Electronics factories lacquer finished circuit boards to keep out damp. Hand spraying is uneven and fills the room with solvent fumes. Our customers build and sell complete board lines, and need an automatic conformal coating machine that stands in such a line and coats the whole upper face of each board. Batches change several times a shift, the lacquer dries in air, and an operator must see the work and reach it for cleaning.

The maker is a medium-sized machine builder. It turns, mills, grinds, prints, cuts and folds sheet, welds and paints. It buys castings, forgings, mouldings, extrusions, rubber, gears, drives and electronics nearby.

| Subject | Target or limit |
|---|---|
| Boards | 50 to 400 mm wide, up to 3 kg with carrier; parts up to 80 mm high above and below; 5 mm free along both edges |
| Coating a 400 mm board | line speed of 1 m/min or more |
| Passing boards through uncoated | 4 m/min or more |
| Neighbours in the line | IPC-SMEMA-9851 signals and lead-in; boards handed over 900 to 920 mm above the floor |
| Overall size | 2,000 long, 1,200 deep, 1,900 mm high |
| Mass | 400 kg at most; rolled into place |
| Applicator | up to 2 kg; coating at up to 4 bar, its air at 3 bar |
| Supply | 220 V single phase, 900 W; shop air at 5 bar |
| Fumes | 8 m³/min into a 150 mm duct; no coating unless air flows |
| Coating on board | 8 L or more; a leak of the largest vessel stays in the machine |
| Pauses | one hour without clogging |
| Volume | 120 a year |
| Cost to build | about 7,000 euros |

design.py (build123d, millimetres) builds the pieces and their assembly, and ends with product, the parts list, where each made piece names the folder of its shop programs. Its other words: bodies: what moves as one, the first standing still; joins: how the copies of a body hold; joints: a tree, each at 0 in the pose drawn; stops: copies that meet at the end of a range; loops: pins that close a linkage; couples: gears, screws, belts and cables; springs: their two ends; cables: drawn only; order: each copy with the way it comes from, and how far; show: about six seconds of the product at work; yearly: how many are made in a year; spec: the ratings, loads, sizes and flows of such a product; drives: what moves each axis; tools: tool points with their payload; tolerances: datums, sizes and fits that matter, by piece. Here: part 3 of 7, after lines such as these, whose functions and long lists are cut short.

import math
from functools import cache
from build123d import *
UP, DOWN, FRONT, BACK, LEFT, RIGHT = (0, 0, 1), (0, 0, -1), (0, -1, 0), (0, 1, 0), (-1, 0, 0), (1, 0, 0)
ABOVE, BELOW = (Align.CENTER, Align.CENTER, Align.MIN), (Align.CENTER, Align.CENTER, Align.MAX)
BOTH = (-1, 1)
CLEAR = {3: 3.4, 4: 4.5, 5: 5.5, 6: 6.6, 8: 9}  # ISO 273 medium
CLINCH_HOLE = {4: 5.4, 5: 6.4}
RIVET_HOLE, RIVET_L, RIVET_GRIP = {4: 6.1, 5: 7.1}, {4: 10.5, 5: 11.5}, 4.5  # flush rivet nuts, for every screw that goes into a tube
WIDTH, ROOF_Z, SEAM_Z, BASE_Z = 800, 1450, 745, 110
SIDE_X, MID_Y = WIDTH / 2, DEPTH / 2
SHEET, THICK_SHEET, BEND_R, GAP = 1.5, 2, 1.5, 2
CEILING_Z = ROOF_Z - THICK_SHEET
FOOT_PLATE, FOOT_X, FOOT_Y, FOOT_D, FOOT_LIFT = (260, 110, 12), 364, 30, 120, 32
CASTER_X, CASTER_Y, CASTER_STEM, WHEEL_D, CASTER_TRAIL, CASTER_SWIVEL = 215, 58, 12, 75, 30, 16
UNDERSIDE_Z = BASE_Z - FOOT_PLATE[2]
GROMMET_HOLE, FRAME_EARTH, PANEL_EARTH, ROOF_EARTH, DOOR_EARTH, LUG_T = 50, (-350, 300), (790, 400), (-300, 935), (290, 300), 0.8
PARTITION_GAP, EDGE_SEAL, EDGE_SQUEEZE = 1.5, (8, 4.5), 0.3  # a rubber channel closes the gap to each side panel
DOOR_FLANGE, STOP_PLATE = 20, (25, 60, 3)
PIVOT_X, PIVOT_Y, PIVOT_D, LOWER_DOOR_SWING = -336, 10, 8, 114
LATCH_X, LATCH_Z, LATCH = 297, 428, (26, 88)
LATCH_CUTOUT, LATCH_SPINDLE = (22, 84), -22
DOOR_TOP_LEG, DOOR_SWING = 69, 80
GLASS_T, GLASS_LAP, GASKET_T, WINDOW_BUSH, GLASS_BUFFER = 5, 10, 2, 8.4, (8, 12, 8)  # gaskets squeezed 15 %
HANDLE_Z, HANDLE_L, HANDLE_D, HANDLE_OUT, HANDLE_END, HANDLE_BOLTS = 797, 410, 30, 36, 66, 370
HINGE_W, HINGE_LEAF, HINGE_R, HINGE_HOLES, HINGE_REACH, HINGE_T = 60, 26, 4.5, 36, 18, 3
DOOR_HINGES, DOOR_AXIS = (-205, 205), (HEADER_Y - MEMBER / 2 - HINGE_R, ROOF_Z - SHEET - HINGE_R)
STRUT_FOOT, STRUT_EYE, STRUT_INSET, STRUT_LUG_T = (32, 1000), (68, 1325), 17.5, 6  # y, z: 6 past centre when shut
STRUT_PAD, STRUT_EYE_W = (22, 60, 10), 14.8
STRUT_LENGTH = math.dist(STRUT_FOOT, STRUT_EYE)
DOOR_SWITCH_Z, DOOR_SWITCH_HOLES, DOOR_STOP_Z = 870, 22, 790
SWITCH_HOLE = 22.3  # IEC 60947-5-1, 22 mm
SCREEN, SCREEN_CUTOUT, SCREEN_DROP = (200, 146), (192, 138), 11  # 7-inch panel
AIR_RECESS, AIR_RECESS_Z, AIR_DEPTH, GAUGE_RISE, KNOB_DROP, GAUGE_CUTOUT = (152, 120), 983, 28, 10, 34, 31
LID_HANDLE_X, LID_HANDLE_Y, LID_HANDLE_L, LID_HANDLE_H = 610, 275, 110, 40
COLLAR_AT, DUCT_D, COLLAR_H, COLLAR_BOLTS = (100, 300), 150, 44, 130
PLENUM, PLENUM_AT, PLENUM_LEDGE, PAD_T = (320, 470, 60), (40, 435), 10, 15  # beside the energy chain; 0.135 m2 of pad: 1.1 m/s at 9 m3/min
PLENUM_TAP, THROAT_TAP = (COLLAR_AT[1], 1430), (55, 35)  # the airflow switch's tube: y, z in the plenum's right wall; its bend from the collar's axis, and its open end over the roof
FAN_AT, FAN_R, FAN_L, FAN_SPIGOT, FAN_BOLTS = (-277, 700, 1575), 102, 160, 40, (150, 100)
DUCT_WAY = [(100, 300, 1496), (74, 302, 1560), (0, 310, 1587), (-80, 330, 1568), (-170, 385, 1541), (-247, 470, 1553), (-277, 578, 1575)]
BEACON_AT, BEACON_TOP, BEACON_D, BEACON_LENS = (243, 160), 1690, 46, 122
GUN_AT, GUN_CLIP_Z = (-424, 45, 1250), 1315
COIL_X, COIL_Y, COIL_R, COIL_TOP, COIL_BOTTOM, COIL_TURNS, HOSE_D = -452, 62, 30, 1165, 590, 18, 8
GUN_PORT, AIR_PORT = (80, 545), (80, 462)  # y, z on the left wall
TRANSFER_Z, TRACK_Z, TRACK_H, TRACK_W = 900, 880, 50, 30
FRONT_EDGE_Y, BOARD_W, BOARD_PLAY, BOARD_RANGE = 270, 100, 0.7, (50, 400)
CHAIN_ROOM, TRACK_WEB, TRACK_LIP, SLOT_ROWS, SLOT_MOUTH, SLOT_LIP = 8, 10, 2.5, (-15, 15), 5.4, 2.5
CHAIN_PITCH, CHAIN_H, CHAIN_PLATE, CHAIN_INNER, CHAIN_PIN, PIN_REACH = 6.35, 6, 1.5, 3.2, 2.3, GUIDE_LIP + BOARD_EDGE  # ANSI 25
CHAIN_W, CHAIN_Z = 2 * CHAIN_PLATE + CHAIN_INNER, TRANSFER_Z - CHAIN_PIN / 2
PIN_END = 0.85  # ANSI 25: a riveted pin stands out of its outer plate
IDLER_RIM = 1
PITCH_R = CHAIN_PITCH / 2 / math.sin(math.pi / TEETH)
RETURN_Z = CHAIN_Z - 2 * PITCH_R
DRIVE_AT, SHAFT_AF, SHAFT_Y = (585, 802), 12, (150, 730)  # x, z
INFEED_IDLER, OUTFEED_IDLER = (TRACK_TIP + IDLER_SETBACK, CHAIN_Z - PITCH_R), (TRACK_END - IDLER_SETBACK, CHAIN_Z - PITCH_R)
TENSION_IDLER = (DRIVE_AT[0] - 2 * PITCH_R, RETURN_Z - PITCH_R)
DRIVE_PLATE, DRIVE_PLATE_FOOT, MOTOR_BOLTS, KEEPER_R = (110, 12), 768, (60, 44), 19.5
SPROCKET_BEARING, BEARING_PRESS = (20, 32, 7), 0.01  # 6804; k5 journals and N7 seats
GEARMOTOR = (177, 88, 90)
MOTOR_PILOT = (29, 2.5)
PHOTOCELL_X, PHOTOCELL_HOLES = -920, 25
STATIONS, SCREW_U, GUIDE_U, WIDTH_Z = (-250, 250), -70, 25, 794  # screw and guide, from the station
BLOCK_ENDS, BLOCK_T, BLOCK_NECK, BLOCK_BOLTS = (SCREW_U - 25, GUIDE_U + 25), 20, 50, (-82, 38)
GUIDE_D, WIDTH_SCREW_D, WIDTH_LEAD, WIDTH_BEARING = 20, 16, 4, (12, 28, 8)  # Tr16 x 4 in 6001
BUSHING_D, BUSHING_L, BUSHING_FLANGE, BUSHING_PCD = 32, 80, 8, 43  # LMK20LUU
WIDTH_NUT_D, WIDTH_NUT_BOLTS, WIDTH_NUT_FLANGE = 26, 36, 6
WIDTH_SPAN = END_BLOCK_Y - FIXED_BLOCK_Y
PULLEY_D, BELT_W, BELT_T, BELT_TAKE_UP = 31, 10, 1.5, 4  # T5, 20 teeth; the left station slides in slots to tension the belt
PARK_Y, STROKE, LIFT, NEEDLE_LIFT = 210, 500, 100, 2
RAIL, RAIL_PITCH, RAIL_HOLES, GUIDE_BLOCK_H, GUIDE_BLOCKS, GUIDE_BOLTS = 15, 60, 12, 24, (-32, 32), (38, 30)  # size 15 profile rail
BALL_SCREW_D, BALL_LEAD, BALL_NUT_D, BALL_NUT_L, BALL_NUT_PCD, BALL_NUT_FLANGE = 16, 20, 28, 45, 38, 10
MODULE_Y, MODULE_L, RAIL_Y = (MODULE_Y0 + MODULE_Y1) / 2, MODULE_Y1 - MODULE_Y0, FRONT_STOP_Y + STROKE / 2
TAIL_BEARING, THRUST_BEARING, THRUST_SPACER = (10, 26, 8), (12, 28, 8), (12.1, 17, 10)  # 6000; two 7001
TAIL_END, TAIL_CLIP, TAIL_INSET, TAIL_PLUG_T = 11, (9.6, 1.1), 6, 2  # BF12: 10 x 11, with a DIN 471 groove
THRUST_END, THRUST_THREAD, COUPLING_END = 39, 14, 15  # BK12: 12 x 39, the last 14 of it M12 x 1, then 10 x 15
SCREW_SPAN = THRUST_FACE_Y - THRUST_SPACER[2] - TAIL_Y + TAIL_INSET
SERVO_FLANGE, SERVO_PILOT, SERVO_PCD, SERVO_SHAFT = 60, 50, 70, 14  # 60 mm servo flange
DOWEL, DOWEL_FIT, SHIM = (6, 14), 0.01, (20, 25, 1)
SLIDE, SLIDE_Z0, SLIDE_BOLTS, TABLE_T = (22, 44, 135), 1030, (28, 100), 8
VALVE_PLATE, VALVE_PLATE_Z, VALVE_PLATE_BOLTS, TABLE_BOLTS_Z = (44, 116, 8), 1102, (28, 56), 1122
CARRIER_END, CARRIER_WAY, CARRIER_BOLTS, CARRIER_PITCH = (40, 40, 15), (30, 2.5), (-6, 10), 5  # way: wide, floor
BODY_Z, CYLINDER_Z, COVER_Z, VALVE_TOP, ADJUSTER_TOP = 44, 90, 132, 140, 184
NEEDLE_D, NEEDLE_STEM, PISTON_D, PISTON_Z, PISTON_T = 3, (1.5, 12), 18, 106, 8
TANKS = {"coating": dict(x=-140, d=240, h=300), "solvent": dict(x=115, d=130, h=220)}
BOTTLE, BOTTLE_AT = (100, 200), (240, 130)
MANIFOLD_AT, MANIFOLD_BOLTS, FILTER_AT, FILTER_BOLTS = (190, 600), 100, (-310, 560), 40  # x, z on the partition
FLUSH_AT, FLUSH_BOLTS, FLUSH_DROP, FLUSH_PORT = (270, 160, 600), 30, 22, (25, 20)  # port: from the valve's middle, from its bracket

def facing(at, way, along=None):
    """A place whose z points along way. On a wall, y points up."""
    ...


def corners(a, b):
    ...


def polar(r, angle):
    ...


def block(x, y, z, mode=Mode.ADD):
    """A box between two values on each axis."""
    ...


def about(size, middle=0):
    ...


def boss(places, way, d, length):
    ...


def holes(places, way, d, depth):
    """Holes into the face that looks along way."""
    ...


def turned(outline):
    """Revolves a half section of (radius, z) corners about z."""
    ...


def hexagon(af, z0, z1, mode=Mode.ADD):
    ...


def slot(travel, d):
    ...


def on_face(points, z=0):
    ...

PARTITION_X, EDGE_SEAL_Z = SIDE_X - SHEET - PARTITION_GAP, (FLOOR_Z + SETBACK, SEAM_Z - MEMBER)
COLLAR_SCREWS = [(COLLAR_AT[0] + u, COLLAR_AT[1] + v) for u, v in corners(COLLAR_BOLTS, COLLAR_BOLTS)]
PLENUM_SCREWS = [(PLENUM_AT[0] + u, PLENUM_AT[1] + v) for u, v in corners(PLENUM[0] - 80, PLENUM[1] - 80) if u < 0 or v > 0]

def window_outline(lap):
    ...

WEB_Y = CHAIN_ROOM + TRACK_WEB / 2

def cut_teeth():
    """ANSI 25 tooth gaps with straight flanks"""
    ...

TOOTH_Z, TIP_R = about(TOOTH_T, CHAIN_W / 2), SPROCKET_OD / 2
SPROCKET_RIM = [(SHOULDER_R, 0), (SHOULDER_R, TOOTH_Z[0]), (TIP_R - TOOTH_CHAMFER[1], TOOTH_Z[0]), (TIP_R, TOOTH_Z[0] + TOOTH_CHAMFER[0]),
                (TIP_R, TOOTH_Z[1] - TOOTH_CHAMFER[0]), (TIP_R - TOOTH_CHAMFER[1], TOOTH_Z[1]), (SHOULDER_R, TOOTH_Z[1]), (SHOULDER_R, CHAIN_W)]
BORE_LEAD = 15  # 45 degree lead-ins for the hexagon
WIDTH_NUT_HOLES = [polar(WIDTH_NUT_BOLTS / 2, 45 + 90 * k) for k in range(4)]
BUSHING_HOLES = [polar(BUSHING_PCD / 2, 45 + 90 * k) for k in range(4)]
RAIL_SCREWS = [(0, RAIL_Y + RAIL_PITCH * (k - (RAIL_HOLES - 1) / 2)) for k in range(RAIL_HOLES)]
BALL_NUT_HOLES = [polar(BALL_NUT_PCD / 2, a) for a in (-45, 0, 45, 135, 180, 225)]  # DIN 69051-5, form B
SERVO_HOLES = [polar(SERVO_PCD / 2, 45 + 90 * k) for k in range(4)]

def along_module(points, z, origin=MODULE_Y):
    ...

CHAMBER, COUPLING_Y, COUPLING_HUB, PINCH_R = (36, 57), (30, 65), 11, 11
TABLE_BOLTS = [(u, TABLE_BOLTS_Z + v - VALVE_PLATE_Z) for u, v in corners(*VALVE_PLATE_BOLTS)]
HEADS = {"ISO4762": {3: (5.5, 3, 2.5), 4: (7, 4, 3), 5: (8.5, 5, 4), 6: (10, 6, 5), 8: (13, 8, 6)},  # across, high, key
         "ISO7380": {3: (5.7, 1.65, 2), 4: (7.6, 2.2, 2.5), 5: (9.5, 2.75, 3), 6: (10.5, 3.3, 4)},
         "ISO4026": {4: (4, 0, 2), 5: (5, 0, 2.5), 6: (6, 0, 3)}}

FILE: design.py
NUTS = {"ISO4032 M4": (4, 7, 3.2), "ISO4032 M5": (5, 8, 4.7), "ISO4032 M6": (6, 10, 5.2), "ISO4035 M6x0.5": (6, 10, 3), "ISO4035 M16": (16, 24, 8),
        "ISO4035 M16x1.5": (16, 24, 8)}


@cache
def make_screw(standard, d, length):
    across, high, key = HEADS[standard][d]
    r, tip = d / 2, min(0.12 * d, 0.6)
    head = {"ISO4762": [(across / 2, 0), (across / 2, 0.9 * high), (0.45 * across, high)],
            "ISO7380": [(across / 2, 0), (across / 2, 0.15 * high), (0.45 * across, 0.4 * high), (0.23 * across + 0.1 * d, 0.85 * high), (0.2 * across, high)], "ISO4026": []}[standard]
    with BuildPart() as screw:
        turned([(0, -length), (r - tip, -length), (r, tip - length), (r, 0), *head, (0, high)])
        hexagon(key, high - 0.5 * d + 0.2 * (standard == "ISO7380") * d, high, Mode.SUBTRACT)
    return screw.part


@cache
def make_nut(standard):
    d, af, h = NUTS[standard]
    with BuildPart() as nut:
        hexagon(af, 0, h)
        holes([(0, 0, 0)], DOWN, d, h)
    return nut.part


@cache
def make_ring(bore, outside, h):
    with BuildPart() as ring:
        turned([(bore / 2, 0), (outside / 2, 0), (outside / 2, h), (bore / 2, h)])
    return ring.part


@cache
def make_clinch_nut(d):
    body = {4: 7.9, 5: 8.7}[d]
    with BuildPart() as nut:
        turned([(d / 2, -0.9), (CLINCH_HOLE[d] / 2, -0.9), (CLINCH_HOLE[d] / 2, 0), (body / 2, 0), (body / 2, 2), (d / 2, 2)])
    return nut.part


@cache
def make_rivet_nut(d):
    """Flush with the wall at z = 0. The bulge that it throws behind the wall is left out"""
    r, length = RIVET_HOLE[d] / 2, RIVET_L[d]
    with BuildPart() as nut:
        turned([(r - 0.6, 0), (r, 0), (r, -length), (d / 2, -length), (d / 2, -RIVET_GRIP), (r - 0.6, -RIVET_GRIP)])
    return nut.part


@cache
def make_shoulder_screw(shoulder, thread):
    """8 mm shoulder, M6; z = 0 where the shoulder seats."""
    r = PIVOT_D / 2
    with BuildPart() as screw:
        turned([(0, -thread), (3, -thread), (3, 0), (r, 0), (r, shoulder), (6.5, shoulder), (6.5, shoulder + 5.5), (0, shoulder + 5.5)])
        hexagon(4, shoulder + 2.5, shoulder + 5.5, Mode.SUBTRACT)
    return screw.part


def race(bore, outside):
    return round(bore + 0.32 * (outside - bore), 1)


def make_inner_ring(bore, outside, width):
    return make_ring(bore, race(bore, outside), width)


def make_outer_ring(bore, outside, width):
    return make_ring(race(bore, outside) + 0.1, outside, width)


def make_o_ring(bore, cord):
    with BuildPart() as ring:
        Torus((bore + cord) / 2, cord / 2)
    return ring.part


@cache
def make_grommet(t):
    r = GROMMET_HOLE / 2
    with BuildPart() as grommet:
        turned([(r - 2, 2), (r + 1.5, 2), (r + 1.5, 0), (r, 0), (r, -t), (r + 1.5, -t), (r + 1.5, -t - 2), (r - 2, -t - 2)])
    return grommet.part


def make_cable_entry(place, t):
    """A grommet with a membrane, pierced for each lead that passes it and gripping it vapour-tight"""
    with BuildPart() as entry:
        add(make_grommet(t))
        Cylinder(GROMMET_HOLE / 2 - 1, 2, align=ABOVE)
        for u, v, d in crossings(place):
            holes([(u, v, 2)], UP, d, 2)
    return entry.part


def make_edge_seal():
    """Origin on the partition's edge, half way through the sheet"""
    (w, t), length = EDGE_SEAL, EDGE_SEAL_Z[1] - EDGE_SEAL_Z[0]
    with BuildPart() as seal:
        block((PARTITION_GAP + EDGE_SQUEEZE - w, PARTITION_GAP + EDGE_SQUEEZE), about(t), about(length))
        block((-w, 0), about(SHEET), about(length), Mode.SUBTRACT)
    return seal.part


def make_dowel():
    d, length = DOWEL
    with BuildPart() as pin:
        turned([(0, 0), (0.4 * d, 0), (d / 2, 0.1 * d), (d / 2, length - 0.1 * d), (0.4 * d, length), (0, length)])
    return pin.part


def make_shim():
    """Origin on its screw; the slot opens toward -x."""
    with BuildPart() as shim:
        block(about(SHIM[0]), about(SHIM[1]), (0, SHIM[2]))
        extrude(Pos(-SHIM[0] / 2, 0) * slot(SHIM[0], CLEAR[6]), SHIM[2], mode=Mode.SUBTRACT)
    return shim.part


@cache
def make_gland(bore):
    """M16 x 1.5, as a cable gland or a bulkhead coupling; its thread points to -z."""
    with BuildPart() as gland:
        turned([(0, -12), (8, -12), (8, 0), (9.5, 0), (9.5, 14), (7.5, 18), (0, 18)])
        hexagon(20, 0, 4)
        holes([(0, 0, 18)], UP, bore, 30)
    return gland.part


def make_drain_plug():
    with BuildPart() as plug:
        turned([(0, -12), (8, -12), (8, 0), (18, 0), (18, 6), (15, 9), (0, 9)])
    return plug.part


def make_circlip(groove, outside):
    d, w = groove
    with BuildPart() as clip:
        add(make_ring(d, outside, w - 0.1))
        block(about(2), (0, outside), (0, w), Mode.SUBTRACT)
    return clip.part


# ---------------------------------------------------------------- under the cabinet
def make_foot():
    r = FOOT_D / 2
    with BuildPart() as foot:
        turned([(0, 8), (r, 8), (r, 19), (r - 4, 23), (18, 42), (12, 44), (8, 44), (8, 140), (0, 140)])
        hexagon(22, 44, 56)
    return foot.part


def make_foot_pad():
    with BuildPart() as pad:
        Cylinder(FOOT_D / 2 - 1, 8, align=ABOVE)
    return pad.part


def make_caster_stem():
    with BuildPart() as stem:
        turned([(0, 20), (CASTER_STEM / 2, 20), (CASTER_STEM / 2, -18), (10, -18), (10, -20), (0, -20)])
        hexagon(24, -5, 0)
    return stem.part


def make_caster_wheel():
    """The swivelling fork with its wheel, trailing toward -y."""
    axle = WHEEL_D / 2 - UNDERSIDE_Z
    with BuildPart() as caster:
        with BuildSketch(Plane.YZ):
            with BuildLine():
                Polyline((-21, -14), (21, -14), (24, -40), (12 - CASTER_TRAIL, axle - 8), (-10 - CASTER_TRAIL, axle - 8), (-16 - CASTER_TRAIL, axle + 10), close=True)
            make_face()
        extrude(amount=32, both=True)
        block(about(56), about(120), (-100, -17.9), Mode.SUBTRACT)
        turned([(0, -5), (32, -5), (32, -14), (0, -14)])
        holes([(0, 0, -4)], UP, 12.1, 14)
        with Locations(facing((0, -CASTER_TRAIL, axle), RIGHT)):
            Cylinder(WHEEL_D / 2, 50)
        fillet([e for e in caster.edges().filter_by(GeomType.CIRCLE) if abs(e.radius - WHEEL_D / 2) < 0.01], 7)
        boss([(-36, -CASTER_TRAIL, axle)], RIGHT, 12, 72)
    return caster.part


# ---------------------------------------------------------------- door furniture
def make_hinge_leaf(middle):
    """The axis is x. The leaf with the middle knuckle and the pin reaches to +y, the other to -y; both seat on z = -HINGE_R."""
    s = 1 if middle else -1
    with BuildPart() as leaf:
        block(about(HINGE_W), sorted((s * (HINGE_R + 0.5), s * HINGE_LEAF)), (-HINGE_R, HINGE_T - HINGE_R))
        for x0, x1 in [about(HINGE_W / 2 - 0.2)] if middle else [(-HINGE_W / 2, -HINGE_W / 4), (HINGE_W / 4, HINGE_W / 2)]:
            boss([(x0, 0, 0)], RIGHT, 2 * HINGE_R, x1 - x0)
            block((x0, x1), sorted((s, s * 2 * HINGE_R)), (-HINGE_R, HINGE_T - HINGE_R))
        if middle:
            boss([(-HINGE_W / 2, 0, 0)], RIGHT, 4, HINGE_W)
        else:
            holes([(HINGE_W / 2, 0, 0)], RIGHT, 4.1, HINGE_W)
        holes([(u, s * HINGE_REACH, HINGE_T - HINGE_R) for u in about(HINGE_HOLES)], UP, CLEAR[4], HINGE_T)
    return leaf.part


def strut_eye(z):
    boss([(-STRUT_EYE_W / 2, 0, z)], RIGHT, 16, STRUT_EYE_W)
    holes([(STRUT_EYE_W / 2, 0, z)], RIGHT, PIVOT_D + 0.1, STRUT_EYE_W)


def make_strut_cylinder():
    """z runs from its eye on the door down to the foot, x toward the wall. The rod points down, so that the oil wets its seal and damps the end of the stroke"""
    with BuildPart() as cylinder:
        turned([(0, 6), (4, 6), (4, 16), (7.5, 18), (7.5, 185), (3.05, 185), (3.05, 180), (6.5, 180), (6.5, 24), (0, 24)])
        strut_eye(0)
    return cylinder.part


def make_strut_rod():
    stroke = STRUT_OPEN - STRUT_LENGTH
    with BuildPart() as rod:
        turned([(0, 170 - stroke), (6.45, 170 - stroke), (6.45, 180 - stroke), (3, 180 - stroke), (3, STRUT_LENGTH - 6), (0, STRUT_LENGTH - 6)])
        strut_eye(STRUT_LENGTH)
    return rod.part


def swung(point, angle):
    """Where a (y, z) point of the front door goes when the door opens."""
    v = Vector(0, point[0] - DOOR_AXIS[0], point[1] - DOOR_AXIS[1]).rotate(Axis.X, -angle)
    return DOOR_AXIS[0] + v.Y, DOOR_AXIS[1] + v.Z


STRUT_OPEN = math.dist(STRUT_FOOT, swung(STRUT_EYE, DOOR_SWING))


def make_window():
    with BuildPart() as pane:
        extrude(window_outline(GLASS_LAP), -GLASS_T)
    return pane.part


def make_handle_end():
    """Origin on its screw at the door's face; the tube leaves toward +x."""
    outer = (HANDLE_BOLTS - HANDLE_L) / 2
    rows = [(0, 16, 9, 12), (3, 19, 19, 19), (10, 22, 27, 23), (22, 24, 31, 24), (38, 29, 27, 22), (52, 34, 21, 19), (HANDLE_END, HANDLE_OUT, 16.5, 16.5)]  # along, out, half deep, half high
    with BuildPart() as end:
        for u, out, deep, high in rows:
            with BuildSketch(Plane((outer + u, 0, out), x_dir=UP, z_dir=RIGHT)):
                Ellipse(deep, high)
        loft()
        block(about(200), about(100), (-20, 0), Mode.SUBTRACT)
        holes([(outer + HANDLE_END, 0, HANDLE_OUT)], RIGHT, HANDLE_D, 16)
        holes([(0, 0, 0)], DOWN, 6, 14)
    return end.part


def make_handle_tube():
    return make_ring(HANDLE_D - 3, HANDLE_D, HANDLE_L - 2 * HANDLE_END + 32)


def make_lid_handle():
    half, bend = LID_HANDLE_L / 2, 12
    with BuildPart() as handle:
        with BuildLine(Plane.YZ):
            FilletPolyline((-half, 0), (-half, LID_HANDLE_H - 4), (half, LID_HANDLE_H - 4), (half, 0), radius=bend)
        with BuildSketch(Plane((0, -half, 0))):
            Circle(4)
        sweep()
        holes([(0, s * half, 0) for s in BOTH], DOWN, 4, 10)
    return handle.part


def snap_body(w, h, depth):
    """What passes through a cutout in 1.5 mm sheet, with a ramped catch on each side."""
    block(about(w - 0.2), about(h - 0.2), (-depth, 0))
    for s in BOTH:
        extrude(Face(Wire.make_polygon([(s * (w / 2 + u), -5, z) for u, z in ((-0.1, -SHEET), (0.5, -SHEET), (-0.1, -SHEET - 5))])), 10, dir=BACK)


def make_latch_case():
    with BuildPart() as case:
        with BuildSketch():
            RectangleRounded(*LATCH, 2)
        extrude(amount=3)
        snap_body(*LATCH_CUTOUT, 18)
        block(about(18), (LATCH_SPINDLE + 12, LATCH[1] / 2 - 6), (3, 4))  # flush lever
        holes([(0, LATCH_SPINDLE, 3)], UP, 12.1, 21)
        holes([(0, LATCH_SPINDLE, 3)], UP, 16.2, 3)
    return case.part


CAM_Y = DOOR_FLANGE + STOP_PLATE[2] + 0.6  # play for the fold and the weld


def make_latch_barrel():
    with BuildPart() as barrel:
        turned([(0, 3.5), (8, 3.5), (8, 0.05), (6, 0.05), (6, -18.05), (7.5, -18.05), (7.5, -CAM_Y), (0, -CAM_Y)])
        block(about(8), about(8), (-CAM_Y - 2.8, -CAM_Y))
        block(about(1.5), about(9), (1, 3.5), Mode.SUBTRACT)
        holes([(0, 0, -CAM_Y - 2.8)], DOWN, 5, 10)
    return barrel.part


def make_latch_cam():
    with BuildPart() as cam:
        with BuildSketch():
            with Locations((17, 0)):
                SlotOverall(54, 18)
            Rectangle(8.1, 8.1, mode=Mode.SUBTRACT)
        extrude(amount=-3)
    return cam.part


def make_door_switch(w):
    """Either half of a coded magnetic safety switch, with two sunk screws"""
    with BuildPart() as switch:
        Box(w, 36, 9, align=ABOVE)
        holes([(0, v, 9) for v in about(DOOR_SWITCH_HOLES)], UP, CLEAR[4], 9)
        holes([(0, v, 9) for v in about(DOOR_SWITCH_HOLES)], UP, 8, 3)
    return switch.part


# ---------------------------------------------------------------- operator panel
def make_screen_case():
    with BuildPart() as case:
        with BuildSketch():
            RectangleRounded(*SCREEN, 4)
        extrude(amount=6)
        block(about(SCREEN_CUTOUT[0] - 1), about(SCREEN_CUTOUT[1] - 1), (-28, 0))
        block(about(155), about(87, 5), (4, 6), Mode.SUBTRACT)
        boss([(SCREEN[0] / 2 - 6, 52, 6)], UP, 4, 0.5)  # power lamp
        holes([(0, v, -28) for v in about(80)], DOWN, 4, 10)
    return case.part


def make_screen_glass():
    with BuildPart() as glass:
        block(about(155), about(87, 5), (4, 5.5))
    return glass.part


def make_screen_clamp():
    """Comes with the screen; its feet bear on the back of the recess"""
    with BuildPart() as clamp:
        block(about(20), about(SCREEN[1]), (-30.5, -SHEET))
        block(about(20), about(SCREEN[1] - 4), (-28.5, 0), Mode.SUBTRACT)
        holes([(0, v, -28.5) for v in about(80)], UP, CLEAR[4], 2)
    return clamp.part


@cache
def make_switch_body():
    """A 22 mm panel switch with M22 x 1 behind its bezel."""
    with BuildPart() as body:
        turned([(0, -42), (10, -42), (10, -16), (11, -16), (11, 0), (14.5, 0), (14.5, 8), (13.5, 10), (11.5, 10), (11.5, 3), (0, 3)])
    return body.part


@cache
def make_button_cap():
    with BuildPart() as cap:
        turned([(0, 3), (11.4, 3), (11.4, 9.5), (10, 10.5), (0, 11)])
    return cap.part


def make_selector_knob():
    with BuildPart() as knob:
        add(make_button_cap())
        with BuildSketch(Plane.XY.offset(9)):
            SlotOverall(24, 7, rotation=90)
        extrude(amount=14)
        block(about(30), about(30), (9, 10.1), Mode.SUBTRACT)
        boss([(0, 0, 8)], UP, 20, 2.5)
    return knob.part


def make_stop_knob():
    with BuildPart() as knob:
        turned([(0, 3), (11.4, 3), (11.4, 16), (20, 18), (20, 27), (17, 31), (9, 33), (9, 31.5), (0, 31.5)])
    return knob.part


def make_stop_shroud():
    with BuildPart() as shroud:
        turned([(SWITCH_HOLE / 2, 0), (33, 0), (33, 12), (30, 12), (30, 1), (SWITCH_HOLE / 2, 1)])
    return shroud.part


def make_legend_plate():
    with BuildPart() as plate:
        with BuildSketch():
            with Locations((0, 9)):
                RectangleRounded(31, 48, 3)
            Circle(SWITCH_HOLE / 2, mode=Mode.SUBTRACT)
        extrude(amount=1)
    return plate.part


def make_gauge_case():
    with BuildPart() as case:
        block(about(36), about(36), (0, 8))
        snap_body(GAUGE_CUTOUT, GAUGE_CUTOUT, 30)
        block(about(26), about(17, 4), (7, 8), Mode.SUBTRACT)
        boss([(u, -11, 8) for u in (-9, 0, 9)], UP, 5, 1)
    return case.part


def make_gauge_display():
    with BuildPart() as display:
        block(about(26), about(17, 4), (7, 8))
    return display.part


def make_regulator():
    """A panel regulator; its M22 x 1 neck and knob come through from behind."""
    with BuildPart() as regulator:
        block(about(36), about(30), (-42, -SHEET))
        turned([(0, -SHEET), (11, -SHEET), (11, 8), (10.4, 8), (10.4, 23), (9, 25), (0, 25)])
    return regulator.part


# ---------------------------------------------------------------- on the roof and the left wall
def make_duct():
    """Wire-ribbed cloth duct, from the collar to the fan; origin on the collar's axis at the roof."""
    origin, ribs, bore = Vector(*COLLAR_AT, ROOF_Z), 44, DUCT_D / 2
    way = Edge.make_spline([Vector(p) - origin for p in DUCT_WAY], [Vector(UP), Vector(BACK)])
    start, end = way @ 0, way @ 1
    stations = [(start - Vector(UP) * 30, Vector(UP), 0), *[(way @ (k / ribs), way % (k / ribs), 5 * (k % 2)) for k in range(ribs + 1)], (end + Vector(BACK) * 36, Vector(BACK), 0)]
    planes, across = [], Vector(FRONT)
    for at, heading, rib in stations:
        across = (across - heading * across.dot(heading)).normalized()
        planes.append((Plane(at, x_dir=across, z_dir=heading), rib))
    with BuildPart() as duct:
        rings = [[Wire.make_circle(bore + rib + wall, plane) for plane, rib in planes] for wall in (0, SHEET)]
        faces = [Face.make_surface_from_curves(a.edge(), b.edge()) for skin in rings for a, b in zip(skin, skin[1:])]
        add(Solid(Shell(faces + [Face(rings[1][k], [rings[0][k]]) for k in (0, -1)])).fix())
    return duct.part


def make_band_clamp():
    with BuildPart() as band:
        add(make_ring(DUCT_D + 2 * SHEET, DUCT_D + 2 * SHEET + 2, 12))
        block(about(22), (-DUCT_D / 2 - 11, -DUCT_D / 2 - 2), (1, 11))
    return band.part


def make_fan_housing():
    """An inline duct fan; z runs with the air, y up."""
    r, half, foot = DUCT_D / 2, FAN_L / 2, ROOF_Z - FAN_AT[2]
    half_skin = [(r, half + FAN_SPIGOT), (r, half), (FAN_R - 8, half - 4), (FAN_R, half - 14)]
    skin = [*half_skin, *[(u, -z) for u, z in reversed(half_skin)]]
    with BuildPart() as fan:
        block(about(FAN_BOLTS[0]), (foot, foot + 6), about(FAN_BOLTS[1] + 24))
        block(about(60), (foot, 10 - FAN_R), about(FAN_BOLTS[1] + 24))
        block((FAN_R - 12, FAN_R + 37), (-45, 42), (-62, 20))  # terminal box
        turned([*skin, (0, -half - FAN_SPIGOT), (0, half + FAN_SPIGOT)])
        revolve(Face(Wire.make_polygon([(u - 2, 0, z * (1 - 2 / half * (abs(z) <= half))) for u, z in skin] + [(0, 0, -half - FAN_SPIGOT), (0, 0, half + FAN_SPIGOT)])), Axis.Z, mode=Mode.SUBTRACT)
        turned([(0, 5), (4.05, 5), (4.05, 0), (32, 0), (32, 55), (0, 60)])  # motor
        for angle in (0, 90):
            with Locations(Pos(0, 0, 40) * Rot(0, 0, angle)):
                Box(2 * FAN_R - 2, 3, 20)
            with Locations(Pos(0, 0, half + FAN_SPIGOT - 2) * Rot(0, 0, angle)):
                Box(2 * r - 2, 2, 2)
        for bore in range(12, DUCT_D - 8, 18):  # finger guard
            add(Pos(0, 0, half + FAN_SPIGOT - 2) * make_ring(bore, bore + 4, 2))
        holes([(u, foot, v) for u, v in corners(FAN_BOLTS[0] - 20, FAN_BOLTS[1])], FRONT, 5, 6)
    return fan.part


def make_fan_gland():
    """Under the fan's terminal box."""
    with BuildPart() as gland:
        turned([(3, 0), (8, 0), (8, 14), (5, 20), (3, 20)])
        hexagon(18, 0, 5)
        holes([(0, 0, 0)], DOWN, 6, 5)
    return gland.part


def make_fan_impeller():
    with BuildPart() as impeller:
        turned([(0, 4.9), (4, 4.9), (4, -1), (34, -1), (34, -36), (20, -46), (0, -48)])
        for k in range(7):
            with Locations(Rot(0, 0, k * 360 / 7) * Pos(60, 0, -20) * Rot(40, 0, 0)):
                Box(60, 40, 2)
    return impeller.part


PLENUM_NUTS = [(x - PLENUM_AT[0], y - PLENUM_AT[1], 0) for x, y in COLLAR_SCREWS + PLENUM_SCREWS]

def make_mist_filter():
    """A plenum under the collar, open below. Its pad lies on a ledge and draws out toward the door"""
    w, length, h = PLENUM
    with BuildPart() as plenum:
        block(about(w), about(length), (-h, 0))
        block(about(w - 2 * SHEET), about(length - 2 * SHEET), (SHEET - h, -SHEET), Mode.SUBTRACT)
        block(about(w - 2 * PLENUM_LEDGE), about(length - 2 * PLENUM_LEDGE), (-h, SHEET - h), Mode.SUBTRACT)
        block(about(w - 2 * SHEET), (-length / 2, 0), (SHEET - h, SHEET + PAD_T + 0.5 - h), Mode.SUBTRACT)
        boss(PLENUM_NUTS, DOWN, 12, 12)
        holes(PLENUM_NUTS, UP, 5, 12)
        holes([(COLLAR_AT[0] - PLENUM_AT[0], COLLAR_AT[1] - PLENUM_AT[1], 0)], UP, DUCT_D - 4, SHEET)
        holes([(w / 2, PLENUM_TAP[0] - PLENUM_AT[1], PLENUM_TAP[1] - CEILING_Z)], RIGHT, 4, SHEET)
    return plenum.part


def make_filter_pad():
    with BuildPart() as pad:
        block(about(PLENUM[0] - 2 * SHEET - 1), (-PLENUM[1] / 2, PLENUM[1] / 2 - SHEET - 0.5), (0, PAD_T))
        block(about(60), (-PLENUM[1] / 2 - 15, 0), (0, 3))  # tab to pull it by
    return pad.part


BEACON_LENS_Z = BEACON_TOP - BEACON_LENS - ROOF_Z


def make_beacon_stem():
    with BuildPart() as stem:
        turned([(0, -14), (8, -14), (8, 0), (26, 0), (26, 5), (12, 16), (8, 26), (8, 90), (BEACON_D / 2, 94), (BEACON_D / 2, BEACON_LENS_Z), (14, BEACON_LENS_Z),
                (14, BEACON_LENS_Z + 100), (0, BEACON_LENS_Z + 100)])
        boss([(-15, 0, 52)], RIGHT, 32, 30)  # folding knuckle
        for s in BOTH:
            holes([(s * 15, 0, 52)], (s, 0, 0), 11, 3)
    return stem.part


def make_beacon_lens():
    r = BEACON_D / 2
    with BuildPart() as lens:
        turned([(r - 2, 0), (r, 0), (r, BEACON_LENS - 4), (r - 4, BEACON_LENS), (0, BEACON_LENS), (0, BEACON_LENS - 3), (r - 2, BEACON_LENS - 5)])
    return lens.part


def make_lamp(bolts, w, h):
    """An enclosed LED bar along y on two tapped or plain ears; z points away from what carries it."""
    with BuildPart() as lamp:
        block(about(w), about(bolts - 20), (0, h))
        fillet(lamp.edges().filter_by(Axis.Y).group_by(Axis.Z)[-1], 3)
        block(about(20), about(bolts + 20), (0, 5))
        holes([(0, v, 5) for v in about(bolts)], UP, 5 if h < 30 else CLEAR[5], 5)
    return lamp.part


def make_blow_gun():
    """Origin at the foot of its grip."""
    with BuildPart() as gun:
        with BuildSketch(Plane.YZ):
            with BuildLine():
                FilletPolyline((-11, 0), (11, 0), (11, 100), (6, 130), (-14, 130), (-11, 90), close=True, radius=4)
            make_face()
        extrude(amount=8, both=True)
        block(about(8), (-26, -21), (25, 112))  # trigger
        block(about(8), (-26, -10), (104, 112))
    return gun.part


def make_blow_gun_lance():
    with BuildPart() as lance:
        with BuildLine(Plane.XZ):
            FilletPolyline((0, 130), (0, 165), (-13, 200), radius=30)
        with BuildSketch(Plane.XY.offset(130)):
            Circle(3)
        sweep()
        boss([(-10.5, 0, 193.3)], (-13, 0, 35), 9, 13)
    return lance.part


def make_quick_coupling():
    with BuildPart() as coupling:
        turned([(0, 0), (6, 0), (6, -8), (10.5, -8), (10.5, -30), (7, -34), (7, -50), (HOSE_D / 2, -50), (HOSE_D / 2, -40), (0, -40)])
        boss([(0, 0, -26)], LEFT, 8, 17)  # throttle knob
    return coupling.part


def make_gun_clip():
    """Origin on its screw at the wall, z away from it."""
    out = -SIDE_X - GUN_AT[0]
    with BuildPart() as clip:
        block(about(26), about(14), (0, out + 11))
        block(about(22), about(14), (3, out + 8), Mode.SUBTRACT)
        block(about(21), about(14), (3, out + 11), Mode.SUBTRACT)
        holes([(0, 0, 3)], UP, CLEAR[4], 3)
    return clip.part


def make_coiled_hose():
    """Origin on the coil's axis at its top. It hangs in a loop, so that its turns close up toward the bottom."""
    origin, steps, drop = Vector(COIL_X, COIL_Y, COIL_TOP), 6 * COIL_TURNS, COIL_TOP - COIL_BOTTOM
    coil = []
    for k in range(steps + 1):
        f = k / steps
        u, v = polar(COIL_R, 200 + 60 * k)
        coil.append(Vector(u + 18 * (1 - f) ** 8 + 14 * f ** 12, v, -drop * (1.35 * f - 0.35 * f * f)))
    top, foot = Vector(GUN_AT) - Vector(0, 0, 40) - origin, Vector(-SIDE_X - 8, *GUN_PORT) - origin
    with BuildPart() as hose:
        way = Edge.make_spline([top - Vector(0, 0, 12), top + Vector(-6, -4, -36), *coil, foot + Vector(-40, -6, 14), foot - Vector(12, 0, 0)], [Vector(DOWN), Vector(RIGHT)], scale=False)
        path = Wire([Edge.make_line(top, way @ 0), *[way.trim(k / COIL_TURNS, (k + 1) / COIL_TURNS) for k in range(COIL_TURNS)], Edge.make_line(way @ 1, foot)])
        with BuildSketch(Plane(top, z_dir=DOWN)):
            Circle(HOSE_D / 2)
        sweep(path=path)
    return hose.part


# ---------------------------------------------------------------- conveyor
def loop_outline(wheels, offset):
    """Round wheels given as (centre, radius, from, to): clockwise where the angle falls."""
    edges, ends = [], []
    for (u, v), r, a0, a1 in wheels:
        r += offset if a1 < a0 else -offset
        points = [Vector(u, v) + Vector(*polar(r, a)) for a in (a0, (a0 + a1) / 2, a1)]
        edges.append(Edge.make_three_point_arc(*points))
        ends.append(points[::2])
    return Face(Wire(edges + [Edge.make_line(a[1], b[0]) for a, b in zip(ends, ends[1:] + ends[:1])]))


def chain(hand):
    """Seen from the front, z toward the viewer from its inner face. The rollers, and the pins round the wheels and on the way down to the drive, are left out"""
    leave = math.degrees(math.atan2(OUTFEED_IDLER[1] - DRIVE_AT[1], OUTFEED_IDLER[0] - DRIVE_AT[0])) - 90
    local = lambda p: (p[0], p[1] - TRACK_Z)
    wheels = [(local(INFEED_IDLER), PITCH_R, 270, 90), (local(OUTFEED_IDLER), PITCH_R, 90, leave), (local(DRIVE_AT), PITCH_R, leave, -180), (local(TENSION_IDLER), PITCH_R, 0, 90)]
    first, link = INFEED_IDLER[0] + CHAIN_PITCH / 2, 2 * CHAIN_PITCH
    pins = [(first + link * k, z - TRACK_Z) for z, last in ((CHAIN_Z, OUTFEED_IDLER[0]), (RETURN_Z, TENSION_IDLER[0])) for k in range(math.ceil((last - first) / link))]
    over_teeth = [pin for pin in pins if any(math.dist(pin, wheel[0]) < TIP_R + CHAIN_PIN for wheel in wheels)]
    band = loop_outline(wheels, CHAIN_H / 2) - loop_outline(wheels, -CHAIN_H / 2)
    with BuildPart() as loop:
        for v in (0, CHAIN_W - CHAIN_PLATE):
            extrude(Pos(0, 0, -hand * v) * band, CHAIN_PLATE, dir=(0, 0, -hand))
        for some, depth in ((over_teeth, CHAIN_PLATE - 0.5), ([pin for pin in pins if pin not in over_teeth], CHAIN_W + PIN_END)):
            boss(on_face(some, hand * PIN_REACH), (0, 0, -hand), CHAIN_PIN, PIN_REACH + depth)
    return loop.part


def make_front_chain():
    return chain(-1)


def make_rear_chain():
    return chain(1)


def make_idler_wheel():
    with BuildPart() as wheel:
        turned([(0, 0), *SPROCKET_RIM, (0, CHAIN_W)])
        cut_teeth()
        holes([(0, 0, 0)], DOWN, 15.1, CHAIN_W)
    return wheel.part


def make_idler_hub():
    with BuildPart() as hub:
        turned([(3.1, -IDLER_RIM), (8.5, -IDLER_RIM), (8.5, -0.25), (7.5, -0.25), (7.5, CHAIN_W + 0.25), (8.5, CHAIN_W + 0.25), (8.5, CHAIN_ROOM), (3.1, CHAIN_ROOM)])
    return hub.part


def make_gearmotor():
    """Seen from the front; origin on its output at the mounting face."""
    length, deep, high = GEARMOTOR
    z = (DRIVE_PLATE_FOOT - DRIVE_AT[1], DRIVE_PLATE_FOOT - DRIVE_AT[1] + high)
    with BuildPart() as motor:
        block((high / 2 - length, high / 2), z, (0, deep))
        chamfer(motor.edges().filter_by(Axis.X), 4)
        for u in (-high / 2, high / 2 - length + 22):
            block(about(1, u), z, (deep - 1, deep), Mode.SUBTRACT)
        pilot, pilot_l = MOTOR_PILOT[0] / 2 - 0.02, MOTOR_PILOT[1]
        turned([(12.25, 0), (pilot, 0), (pilot, 0.5 - pilot_l), (pilot - 0.5, -pilot_l), (12.25, -pilot_l)])
        holes([(0, 0, 0)], DOWN, 22.1, deep - 6)
        holes([(0, 0, 29.95)], DOWN, 50.2, 14.1)  # room for the worm wheel
        holes(on_face(corners(*MOTOR_BOLTS)), DOWN, 6, 15)
        boss([(-68, z[0], deep - 28)], FRONT, 20, 12)  # cable gland
    return motor.part


def make_gearmotor_output():
    with BuildPart() as output:
        turned([(0, BORE_LEAD / 2), (BORE_LEAD / 2, 0), (11, 0), (11, 30), (25, 30), (25, 44), (11, 44), (11, GEARMOTOR[1] - 6.1), (0, GEARMOTOR[1] - 6.1)])
        hexagon(SHAFT_AF + 0.05, 0, GEARMOTOR[1], Mode.SUBTRACT)
    return output.part


def make_photocell():
    """Overhangs only the board's clear edge, and looks slantwise at the board."""
    with BuildPart() as sensor:
        block(about(38), (-WEB_Y - PIN_REACH, 7), (0, 12))
        holes([(u, 0, 12) for u in about(PHOTOCELL_HOLES)], UP, CLEAR[3], 12)
    return sensor.part


def make_work_board():
    """The board that is being coated, a 160 x 100 Eurocard"""
    with BuildPart() as board:
        block(about(160), about(BOARD_W), (0, 1.6))
        for u, v, w, length in ((-45, 15, 22, 22), (0, -20, 30, 10), (5, 20, 14, 14), (50, 0, 10, 50)):
            block(about(w, u), about(length, v), (1.6, 4.5))
    return board.part


WIDTH_JOURNALS = (45, 45)  # front and rear, beyond the blocks' inner faces


def make_width_screw():
    """z runs to the rear from the fixed block's inner face; the flats for the set screws face up. Its thread is left out"""
    r, journal = WIDTH_SCREW_D / 2, WIDTH_BEARING[0] / 2
    z0, z1 = -WIDTH_JOURNALS[0], WIDTH_SPAN + WIDTH_JOURNALS[1]
    with BuildPart() as screw:
        turned([(0, z0), (journal - 0.5, z0), (journal, z0 + 0.5), (journal, 0), (r, 0), (r, WIDTH_SPAN), (journal, WIDTH_SPAN), (journal, z1 - 0.5), (journal - 0.5, z1), (0, z1)])
        boss([(0, 0, -WIDTH_BEARING[2]), (0, 0, WIDTH_SPAN)], UP, WIDTH_BEARING[0] + BEARING_PRESS, WIDTH_BEARING[2])
        for z in ((z0, -BLOCK_T - 1), (WIDTH_SPAN + BLOCK_T + 1, z1)):
            block(about(20), (journal - 1, journal + 1), z, Mode.SUBTRACT)
    return screw.part


def make_width_nut():
    with BuildPart() as nut:
        turned([(WIDTH_SCREW_D / 2 + 0.05, -WIDTH_NUT_FLANGE), (22, -WIDTH_NUT_FLANGE), (22, 0), (WIDTH_NUT_D / 2, 0), (WIDTH_NUT_D / 2, 29), (WIDTH_SCREW_D / 2 + 0.05, 29)])
        holes(on_face(WIDTH_NUT_HOLES), UP, CLEAR[4], WIDTH_NUT_FLANGE)
    return nut.part


def make_guide():
    length = WIDTH_SPAN + 2 * BLOCK_T
    with BuildPart() as guide:
        Cylinder(GUIDE_D / 2 - 0.005, length, align=ABOVE)
        chamfer(guide.edges().filter_by(GeomType.CIRCLE), 1)
    return guide.part


def make_bushing():
    with BuildPart() as bushing:
        with BuildSketch():
            RectangleRounded(42, 42, 5)
        extrude(amount=-BUSHING_FLANGE)
        Cylinder(BUSHING_D / 2 - 0.005, BUSHING_L - BUSHING_FLANGE, align=ABOVE)
        holes([(0, 0, -BUSHING_FLANGE)], DOWN, GUIDE_D + 0.06, BUSHING_L)
        holes(on_face(BUSHING_HOLES), UP, CLEAR[5], BUSHING_FLANGE)
    return bushing.part


def make_stop_collar():
    with BuildPart() as collar:
        add(make_ring(GUIDE_D + 0.05, 32, 14))
        holes([(16, 0, 7)], RIGHT, 6, 16)  # DIN 705, 20: M6
    return collar.part


PULLEY_HUB = 10


def make_pulley():
    """The teeth of pulleys and belt are left out"""
    r, z = PULLEY_D / 2, PULLEY_HUB
    with BuildPart() as pulley:
        turned([(6, 0), (12, 0), (12, z), (r + 2.5, z), (r + 2.5, z + 1), (r, z + 1), (r, z + BELT_W + 2), (r + 2.5, z + BELT_W + 2), (r + 2.5, z + BELT_W + 3), (6, z + BELT_W + 3)])
        holes([(0, 12, z / 2)], BACK, 5, 12)
    return pulley.part


def make_belt():
    wheels = [((STATIONS[0], 0), PULLEY_D / 2, 270, 90), ((STATIONS[1], 0), PULLEY_D / 2, 90, -90)]
    with BuildPart() as belt:
        extrude(loop_outline(wheels, BELT_T) - loop_outline(wheels, 0), BELT_W, dir=UP)
    return belt.part


def make_handwheel():
    """z runs from the block toward the operator."""
    with BuildPart() as wheel:
        turned([(6, 0), (12, 0), (12, 16), (30, 22), (35, 24), (35, 34), (28, 34), (26, 28), (12, 24), (6, 24)])
        boss([(0, -26, 27)], UP, 14, 50)
        holes([(0, 12, 8)], BACK, 5, 12)
    return wheel.part


# ---------------------------------------------------------------- traverse and head
def rail_section(play):
    half = [(RAIL / 2 + play, 0), (RAIL / 2 + play, 7), (RAIL / 2 - 1.5 + play, 8.5), (RAIL / 2 - 1.5 + play, 10.5), (RAIL / 2 + play, 12), (RAIL / 2 + play, RAIL + play)]
    return Face(Wire.make_polygon([(u, 0, z) for u, z in half + [(-u, z) for u, z in reversed(half)]]))


def make_profile_rail():
    with BuildPart() as rail:
        extrude(rail_section(0), (RAIL_HOLES - 1) * RAIL_PITCH / 2 + 20, dir=BACK, both=True)
        holes(along_module(RAIL_SCREWS, RAIL, RAIL_Y), UP, CLEAR[4], RAIL)
        holes(along_module(RAIL_SCREWS, RAIL, RAIL_Y), UP, 7.5, 5.5)
    return rail.part


def make_guide_block():
    with BuildPart() as runner:
        block(about(47), about(40), (GUIDE_BLOCK_H - 11, GUIDE_BLOCK_H))
        block(about(32), about(61), (4.3, GUIDE_BLOCK_H - 0.5))
        extrude(rail_section(0.04), 40, dir=BACK, both=True, mode=Mode.SUBTRACT)
        holes(on_face(corners(*GUIDE_BOLTS), GUIDE_BLOCK_H), UP, 5, 11)
    return runner.part


def make_ball_screw():
    """z runs to the rear from the tail bearing's shoulder."""
    r, tail, thrust, stub = BALL_SCREW_D / 2, (TAIL_BEARING[0] + BEARING_PRESS) / 2, THRUST_BEARING[0] / 2, 5
    clip, journal_end = (-TAIL_BEARING[2] - TAIL_CLIP[1], -TAIL_BEARING[2]), SCREW_SPAN + THRUST_END
    with BuildPart() as screw:
        turned([(0, -TAIL_END), (tail - 0.5, -TAIL_END), (tail, 0.5 - TAIL_END), (tail, clip[0]), (TAIL_CLIP[0] / 2, clip[0]), (TAIL_CLIP[0] / 2, clip[1]), (tail, clip[1]), (tail, 0),
                (6.5, 0), (6.5, 2), (r, 2), (r, SCREW_SPAN), (thrust, SCREW_SPAN), (thrust, journal_end), (stub, journal_end),
                (stub, journal_end + COUPLING_END - 0.5), (stub - 0.5, journal_end + COUPLING_END), (0, journal_end + COUPLING_END)])
    return screw.part


def make_ball_nut():
    bore = BALL_SCREW_D / 2 + 0.04
    with BuildPart() as nut:
        turned([(bore, -BALL_NUT_FLANGE), (24, -BALL_NUT_FLANGE), (24, 0), (BALL_NUT_D / 2 - 0.01, 0), (BALL_NUT_D / 2 - 0.01, BALL_NUT_L), (bore, BALL_NUT_L)])
        for s in BOTH:
            block(about(50), about(10, s * 25), (-BALL_NUT_FLANGE, 0), Mode.SUBTRACT)
        holes(on_face(BALL_NUT_HOLES), UP, CLEAR[5], BALL_NUT_FLANGE)
    return nut.part


def make_locknut():
    with BuildPart() as nut:
        turned([(0, 0), (8.4, 0), (8.4, 3.5), (0, 3.5)])
        hexagon(19, 3.5, 7.5)
        holes([(0, 0, 0)], DOWN, 12, 8)
    return nut.part


def make_coupling():
    """Each hub is slit, and a screw draws it shut."""
    length, hub = COUPLING_Y[1] - COUPLING_Y[0], COUPLING_HUB
    with BuildPart() as coupling:
        turned([(5, 0), (15, 0), (15, hub), (13, hub), (13, length - hub), (15, length - hub), (15, length), (SERVO_SHAFT / 2, length), (SERVO_SHAFT / 2, 15), (5, 15)])
        for z, relief in ((hub / 2, hub), (length - hub / 2, length - hub)):
            block((0, 16), about(1), about(hub, z), Mode.SUBTRACT)
            block((0, 16), about(32), about(1, relief), Mode.SUBTRACT)
            holes([(PINCH_R, 15, z)], BACK, 3, 30)
            holes([(PINCH_R, 15, z)], BACK, CLEAR[3], 15)
            holes([(PINCH_R, 15, z)], BACK, 6, 11.5)
    return coupling.part


SERVO_L = 112


def make_servo():
    """z runs to the rear from the flange."""
    with BuildPart() as servo:
        with BuildSketch():
            RectangleRounded(SERVO_FLANGE, SERVO_FLANGE, 3)
        extrude(amount=SERVO_L - 24)
        with Locations(*[(u, v, 8) for u, v in corners(SERVO_FLANGE, SERVO_FLANGE)]):
            Box(22, 22, SERVO_L, align=ABOVE, mode=Mode.SUBTRACT)
        boss([(0, 0, SERVO_L - 24)], UP, 54, 24)  # encoder
        boss([(0, 0, -3)], UP, SERVO_PILOT - 0.02, 3)
        for z in (62, 98):
            block((-42, -26), about(20), about(18, z))  # sockets
        holes(on_face(SERVO_HOLES, 8), UP, CLEAR[5], 8)
        holes([(0, 0, -3)], DOWN, SERVO_SHAFT + 0.1, SERVO_L - 20)
        holes([(0, 0, 14)], DOWN, 30.6, 56)
    return servo.part


def make_servo_rotor():
    r = SERVO_SHAFT / 2
    with BuildPart() as rotor:
        turned([(0, -30), (r - 0.5, -30), (r, -29.5), (r, 14.05), (15, 14.05), (15, 69.95), (r, 69.95), (r, 86), (0, 86)])
    return rotor.part


def make_carrier_end():
    """An end link of the energy chain, with a comb that the lines are tied to; the chain leaves toward +y."""
    (w, length, h), (way, floor) = CARRIER_END, CARRIER_WAY
    with BuildPart() as link:
        block(about(w), about(length), (0, h))
        block(about(way), about(length), (floor, h), Mode.SUBTRACT)
        for k in range(-2, 3):
            block(about(1, k * CARRIER_PITCH), (-length / 2, 5 - length / 2), (floor, h))
        holes([(0, v, floor) for v in CARRIER_BOLTS], UP, CLEAR[5], floor)
    return link.part


def make_tail_plug():
    with BuildPart() as plug:
        Cylinder(TAIL_BEARING[1] / 2 + 0.02, TAIL_PLUG_T, align=ABOVE)
    return plug.part


def make_proximity_sensor():
    """Origin on its screw; it senses through the top of its +y end."""
    with BuildPart() as sensor:
        block(about(12), (-6, 22), (0, 12))
        holes([(0, 0, 12)], UP, CLEAR[3], 12)
    return sensor.part


def make_slide_body():
    """A 16 mm air slide with a rod lock, which a spring applies when both ports are vented; origin at the foot of its mounting face."""
    deep, w, h = SLIDE
    with BuildPart() as body:
        block((-deep, 0), about(w), (0, h))
        boss([(-deep / 2, w / 2, 12)], BACK, 18, 14)  # rod lock
        boss([(-deep / 2, w / 2 + 14, 12)], BACK, 6, 4)  # its hand release
        block((-deep, 3 - deep), about(12.1), (0, h), Mode.SUBTRACT)
        holes([(-9.5, 0, 0)], DOWN, 6.1, 10)
        holes([(-9.5, 0, 10)], DOWN, 16, LIFT + 15)
        holes([(0, u, h / 2 + v) for u, v in corners(*SLIDE_BOLTS)], RIGHT, 4, 10)
        holes([(-11, s * 14, h) for s in BOTH], UP, 5, 6)
    return body.part


def make_slide_table():
    deep, w, h = SLIDE
    with BuildPart() as table:
        block((-deep - TABLE_T, -deep - 0.05), about(w), (-8, h - 3))
        block((-deep - 1, 2.95 - deep), about(12), (-8, h - 3))
        block((-deep - 1, -1), about(w), (-8, -0.5))
        boss([(-9.5, 0, -1)], UP, 6, LIFT + 12)
        boss([(-9.5, 0, LIFT + 10)], UP, 15.92, 15)
        holes([(-deep - TABLE_T, u, VALVE_PLATE_Z + v - SLIDE_Z0) for u, v in TABLE_BOLTS], LEFT, 4, TABLE_T - 0.5)
    return table.part


def make_reed_switch():
    with BuildPart() as switch:
        block(about(7), (-4, 0), about(14))
    return switch.part


@cache
def make_fitting():
    """Push-in, M5 to a 4 mm tube."""
    with BuildPart() as fitting:
        turned([(0, -4), (2.5, -4), (2.5, 0), (4, 0), (4, 12), (0, 12)])
        hexagon(8, 0, 5)
        holes([(0, 0, 12)], UP, 2, 16)
        holes([(0, 0, 12)], UP, 4, 8)
    return fitting.part


@cache
def make_union(thread, tube):
    """A compression fitting, whose nut closes a ferrule on the tube."""
    across = tube + 4 + (thread > 5) * 2
    with BuildPart() as union:
        turned([(0, -0.8 * thread), (thread / 2, -0.8 * thread), (thread / 2, 0), (across / 2 - 0.5, 0), (across / 2 - 0.5, 14), (0, 14)])
        hexagon(across, 0, 4)
        hexagon(across, 7, 14)
        holes([(0, 0, 14)], UP, tube - 2, 14 + thread)
        holes([(0, 0, 14)], UP, tube, 8)
    return union.part


ADJUSTER_Z = PISTON_Z + PISTON_T + NEEDLE_LIFT


def make_adjuster():
    length = ADJUSTER_TOP - ADJUSTER_Z
    with BuildPart() as screw:
        turned([(0, 0), (2.6, 0), (3, 0.4), (3, length - 28), (4.5, length - 28), (4.5, length - 1), (3.5, length), (0, length)])
    return screw.part


# ---------------------------------------------------------------- lower bays
def tank_body(tank):
    """A pressure pot with its lid, four swing clamps, a regulator with its gauge, the dip tube's outlet, and a filler plug toward the door."""
    r, h = tank["d"] / 2, tank["h"]
    with BuildPart() as pot:
        turned([(0, 0), (r, 0), (r, h - 14), (r + 7, h - 14), (r + 7, h), (0.7 * r, h + 14), (0, h + 20),
                (0, h + 17), (0.7 * r, h + 11), (r - 2, h - 3), (r - 2, 2), (0, 2)])
        for k in range(4):
            with Locations(Rot(0, 0, 45 + 90 * k)):
                with Locations((r + 11, 0, h - 18)):
                    Box(24, 12, 64)
                with Locations((r + 6, 0, h + 26)):
                    Cylinder(4, 30)
                with Locations((r + 6, 0, h + 42)):
                    Box(8, 36, 10)
        boss([(0, 0, h + 18), (0.45 * r, 0, h + 14)], UP, 14, 40)
        boss([(0.45 * r, 0, 12)], UP, 10, h + 4)
        boss([(0, 22, h + 72)], FRONT, 42, 44)
        boss([(0, 8, h + 112)], FRONT, 44, 20)
        boss([(0, -0.6 * r, h + 13)], UP, 0.45 * r, 22)
    return pot.part


def make_coating_tank():
    return tank_body(TANKS["coating"])


def make_solvent_tank():
    return tank_body(TANKS["solvent"])


def make_waste_bottle():
    """Its cap takes the drain tube and has a vent."""
    r, h = BOTTLE[0] / 2, BOTTLE[1]
    with BuildPart() as bottle:
        turned([(0, 0), (r, 0), (r, h - 40), (22, h - 18), (22, h), (HOSE_D / 2, h), (HOSE_D / 2, h - 2), (20, h - 2), (20, h - 19), (r - 2, h - 41), (r - 2, 2), (0, 2)])
        holes([(12, 0, h)], UP, 2, 2)
    return bottle.part


def make_manifold():
    """Solenoid valves on one base: 5/2 for the needle and the atomiser, 5/3 with a vented centre for the lift."""
    with BuildPart() as manifold:
        block(about(MANIFOLD_BOLTS + 16), about(50), (0, 6))
        block(about(MANIFOLD_BOLTS - 20), about(50), (0, 22))
        for u in (-24, 0, 24):
            block(about(18, u), (-50, 30), (22, 50))
        holes([(u, 0, 6) for u in about(MANIFOLD_BOLTS)], UP, CLEAR[5], 6)
    return manifold.part


def make_air_filter():
    with BuildPart() as unit:
        block(about(FILTER_BOLTS + 18), (-20, 50), (0, 3))
        block(about(44), about(40), (3, 52))
        boss([(0, -20, 30)], FRONT, 38, 70)
        boss([(0, 20, 32)], BACK, 28, 35)
        boss([(0, 0, 52)], UP, 40, 16)
        holes([(u, 40, 3) for u in about(FILTER_BOLTS)], UP, CLEAR[5], 3)
    return unit.part


def make_dump_valve():
    """Without its 24 V it shuts the supply and vents all that lies behind it; it refills slowly."""
    with BuildPart() as unit:
        block(about(FILTER_BOLTS + 18), (-20, 50), (0, 3))
        block(about(44), about(40), (3, 52))
        block(about(22), (20, 58), (20, 50))  # solenoid
        boss([(0, -20, 30)], FRONT, 20, 40)  # silencer
        boss([(0, 0, 52)], UP, 26, 14)  # knob, which takes a padlock
        holes([(u, 40, 3) for u in about(FILTER_BOLTS)], UP, CLEAR[5], 3)
    return unit.part


def make_flush_valve():
    """Coating comes in at the left and solvent at the right; the lever sends one of them up to the head."""
    reach, out = FLUSH_PORT
    with BuildPart() as body:
        block(about(FLUSH_BOLTS + 16), (-FLUSH_DROP - 8, 13), (0, 3))
        block(about(26), about(26), (3, out + 13))
        for way in (LEFT, RIGHT, BACK):
            boss([(0, 0, out)], way, 10, reach)
        holes([(0, 0, out + 13)], UP, 6.1, 13)
        holes([(0, 0, out + 6.05)], UP, 12.1, 12.1)
        holes([(u, -FLUSH_DROP, 3) for u in about(FLUSH_BOLTS)], UP, CLEAR[5], 3)
    return body.part


def make_flush_lever():
    out = FLUSH_PORT[1]
    with BuildPart() as lever:
        turned([(0, out - 6), (6, out - 6), (6, out + 6), (3, out + 6), (3, out + 16), (7, out + 16), (7, out + 26), (0, out + 26)])
        block((-40, 0), about(8), (out + 18, out + 26))
    return lever.part


def make_earth_lug():
    """A ring terminal; its barrel points to +y."""
    with BuildPart() as lug:
        Cylinder(6, LUG_T, align=ABOVE)
        block(about(5), (0, 12), (0, LUG_T))
        boss([(0, 10, 2)], BACK, 5, 10)
        holes([(0, 0, LUG_T)], UP, 6.4, LUG_T)
    return lug.part
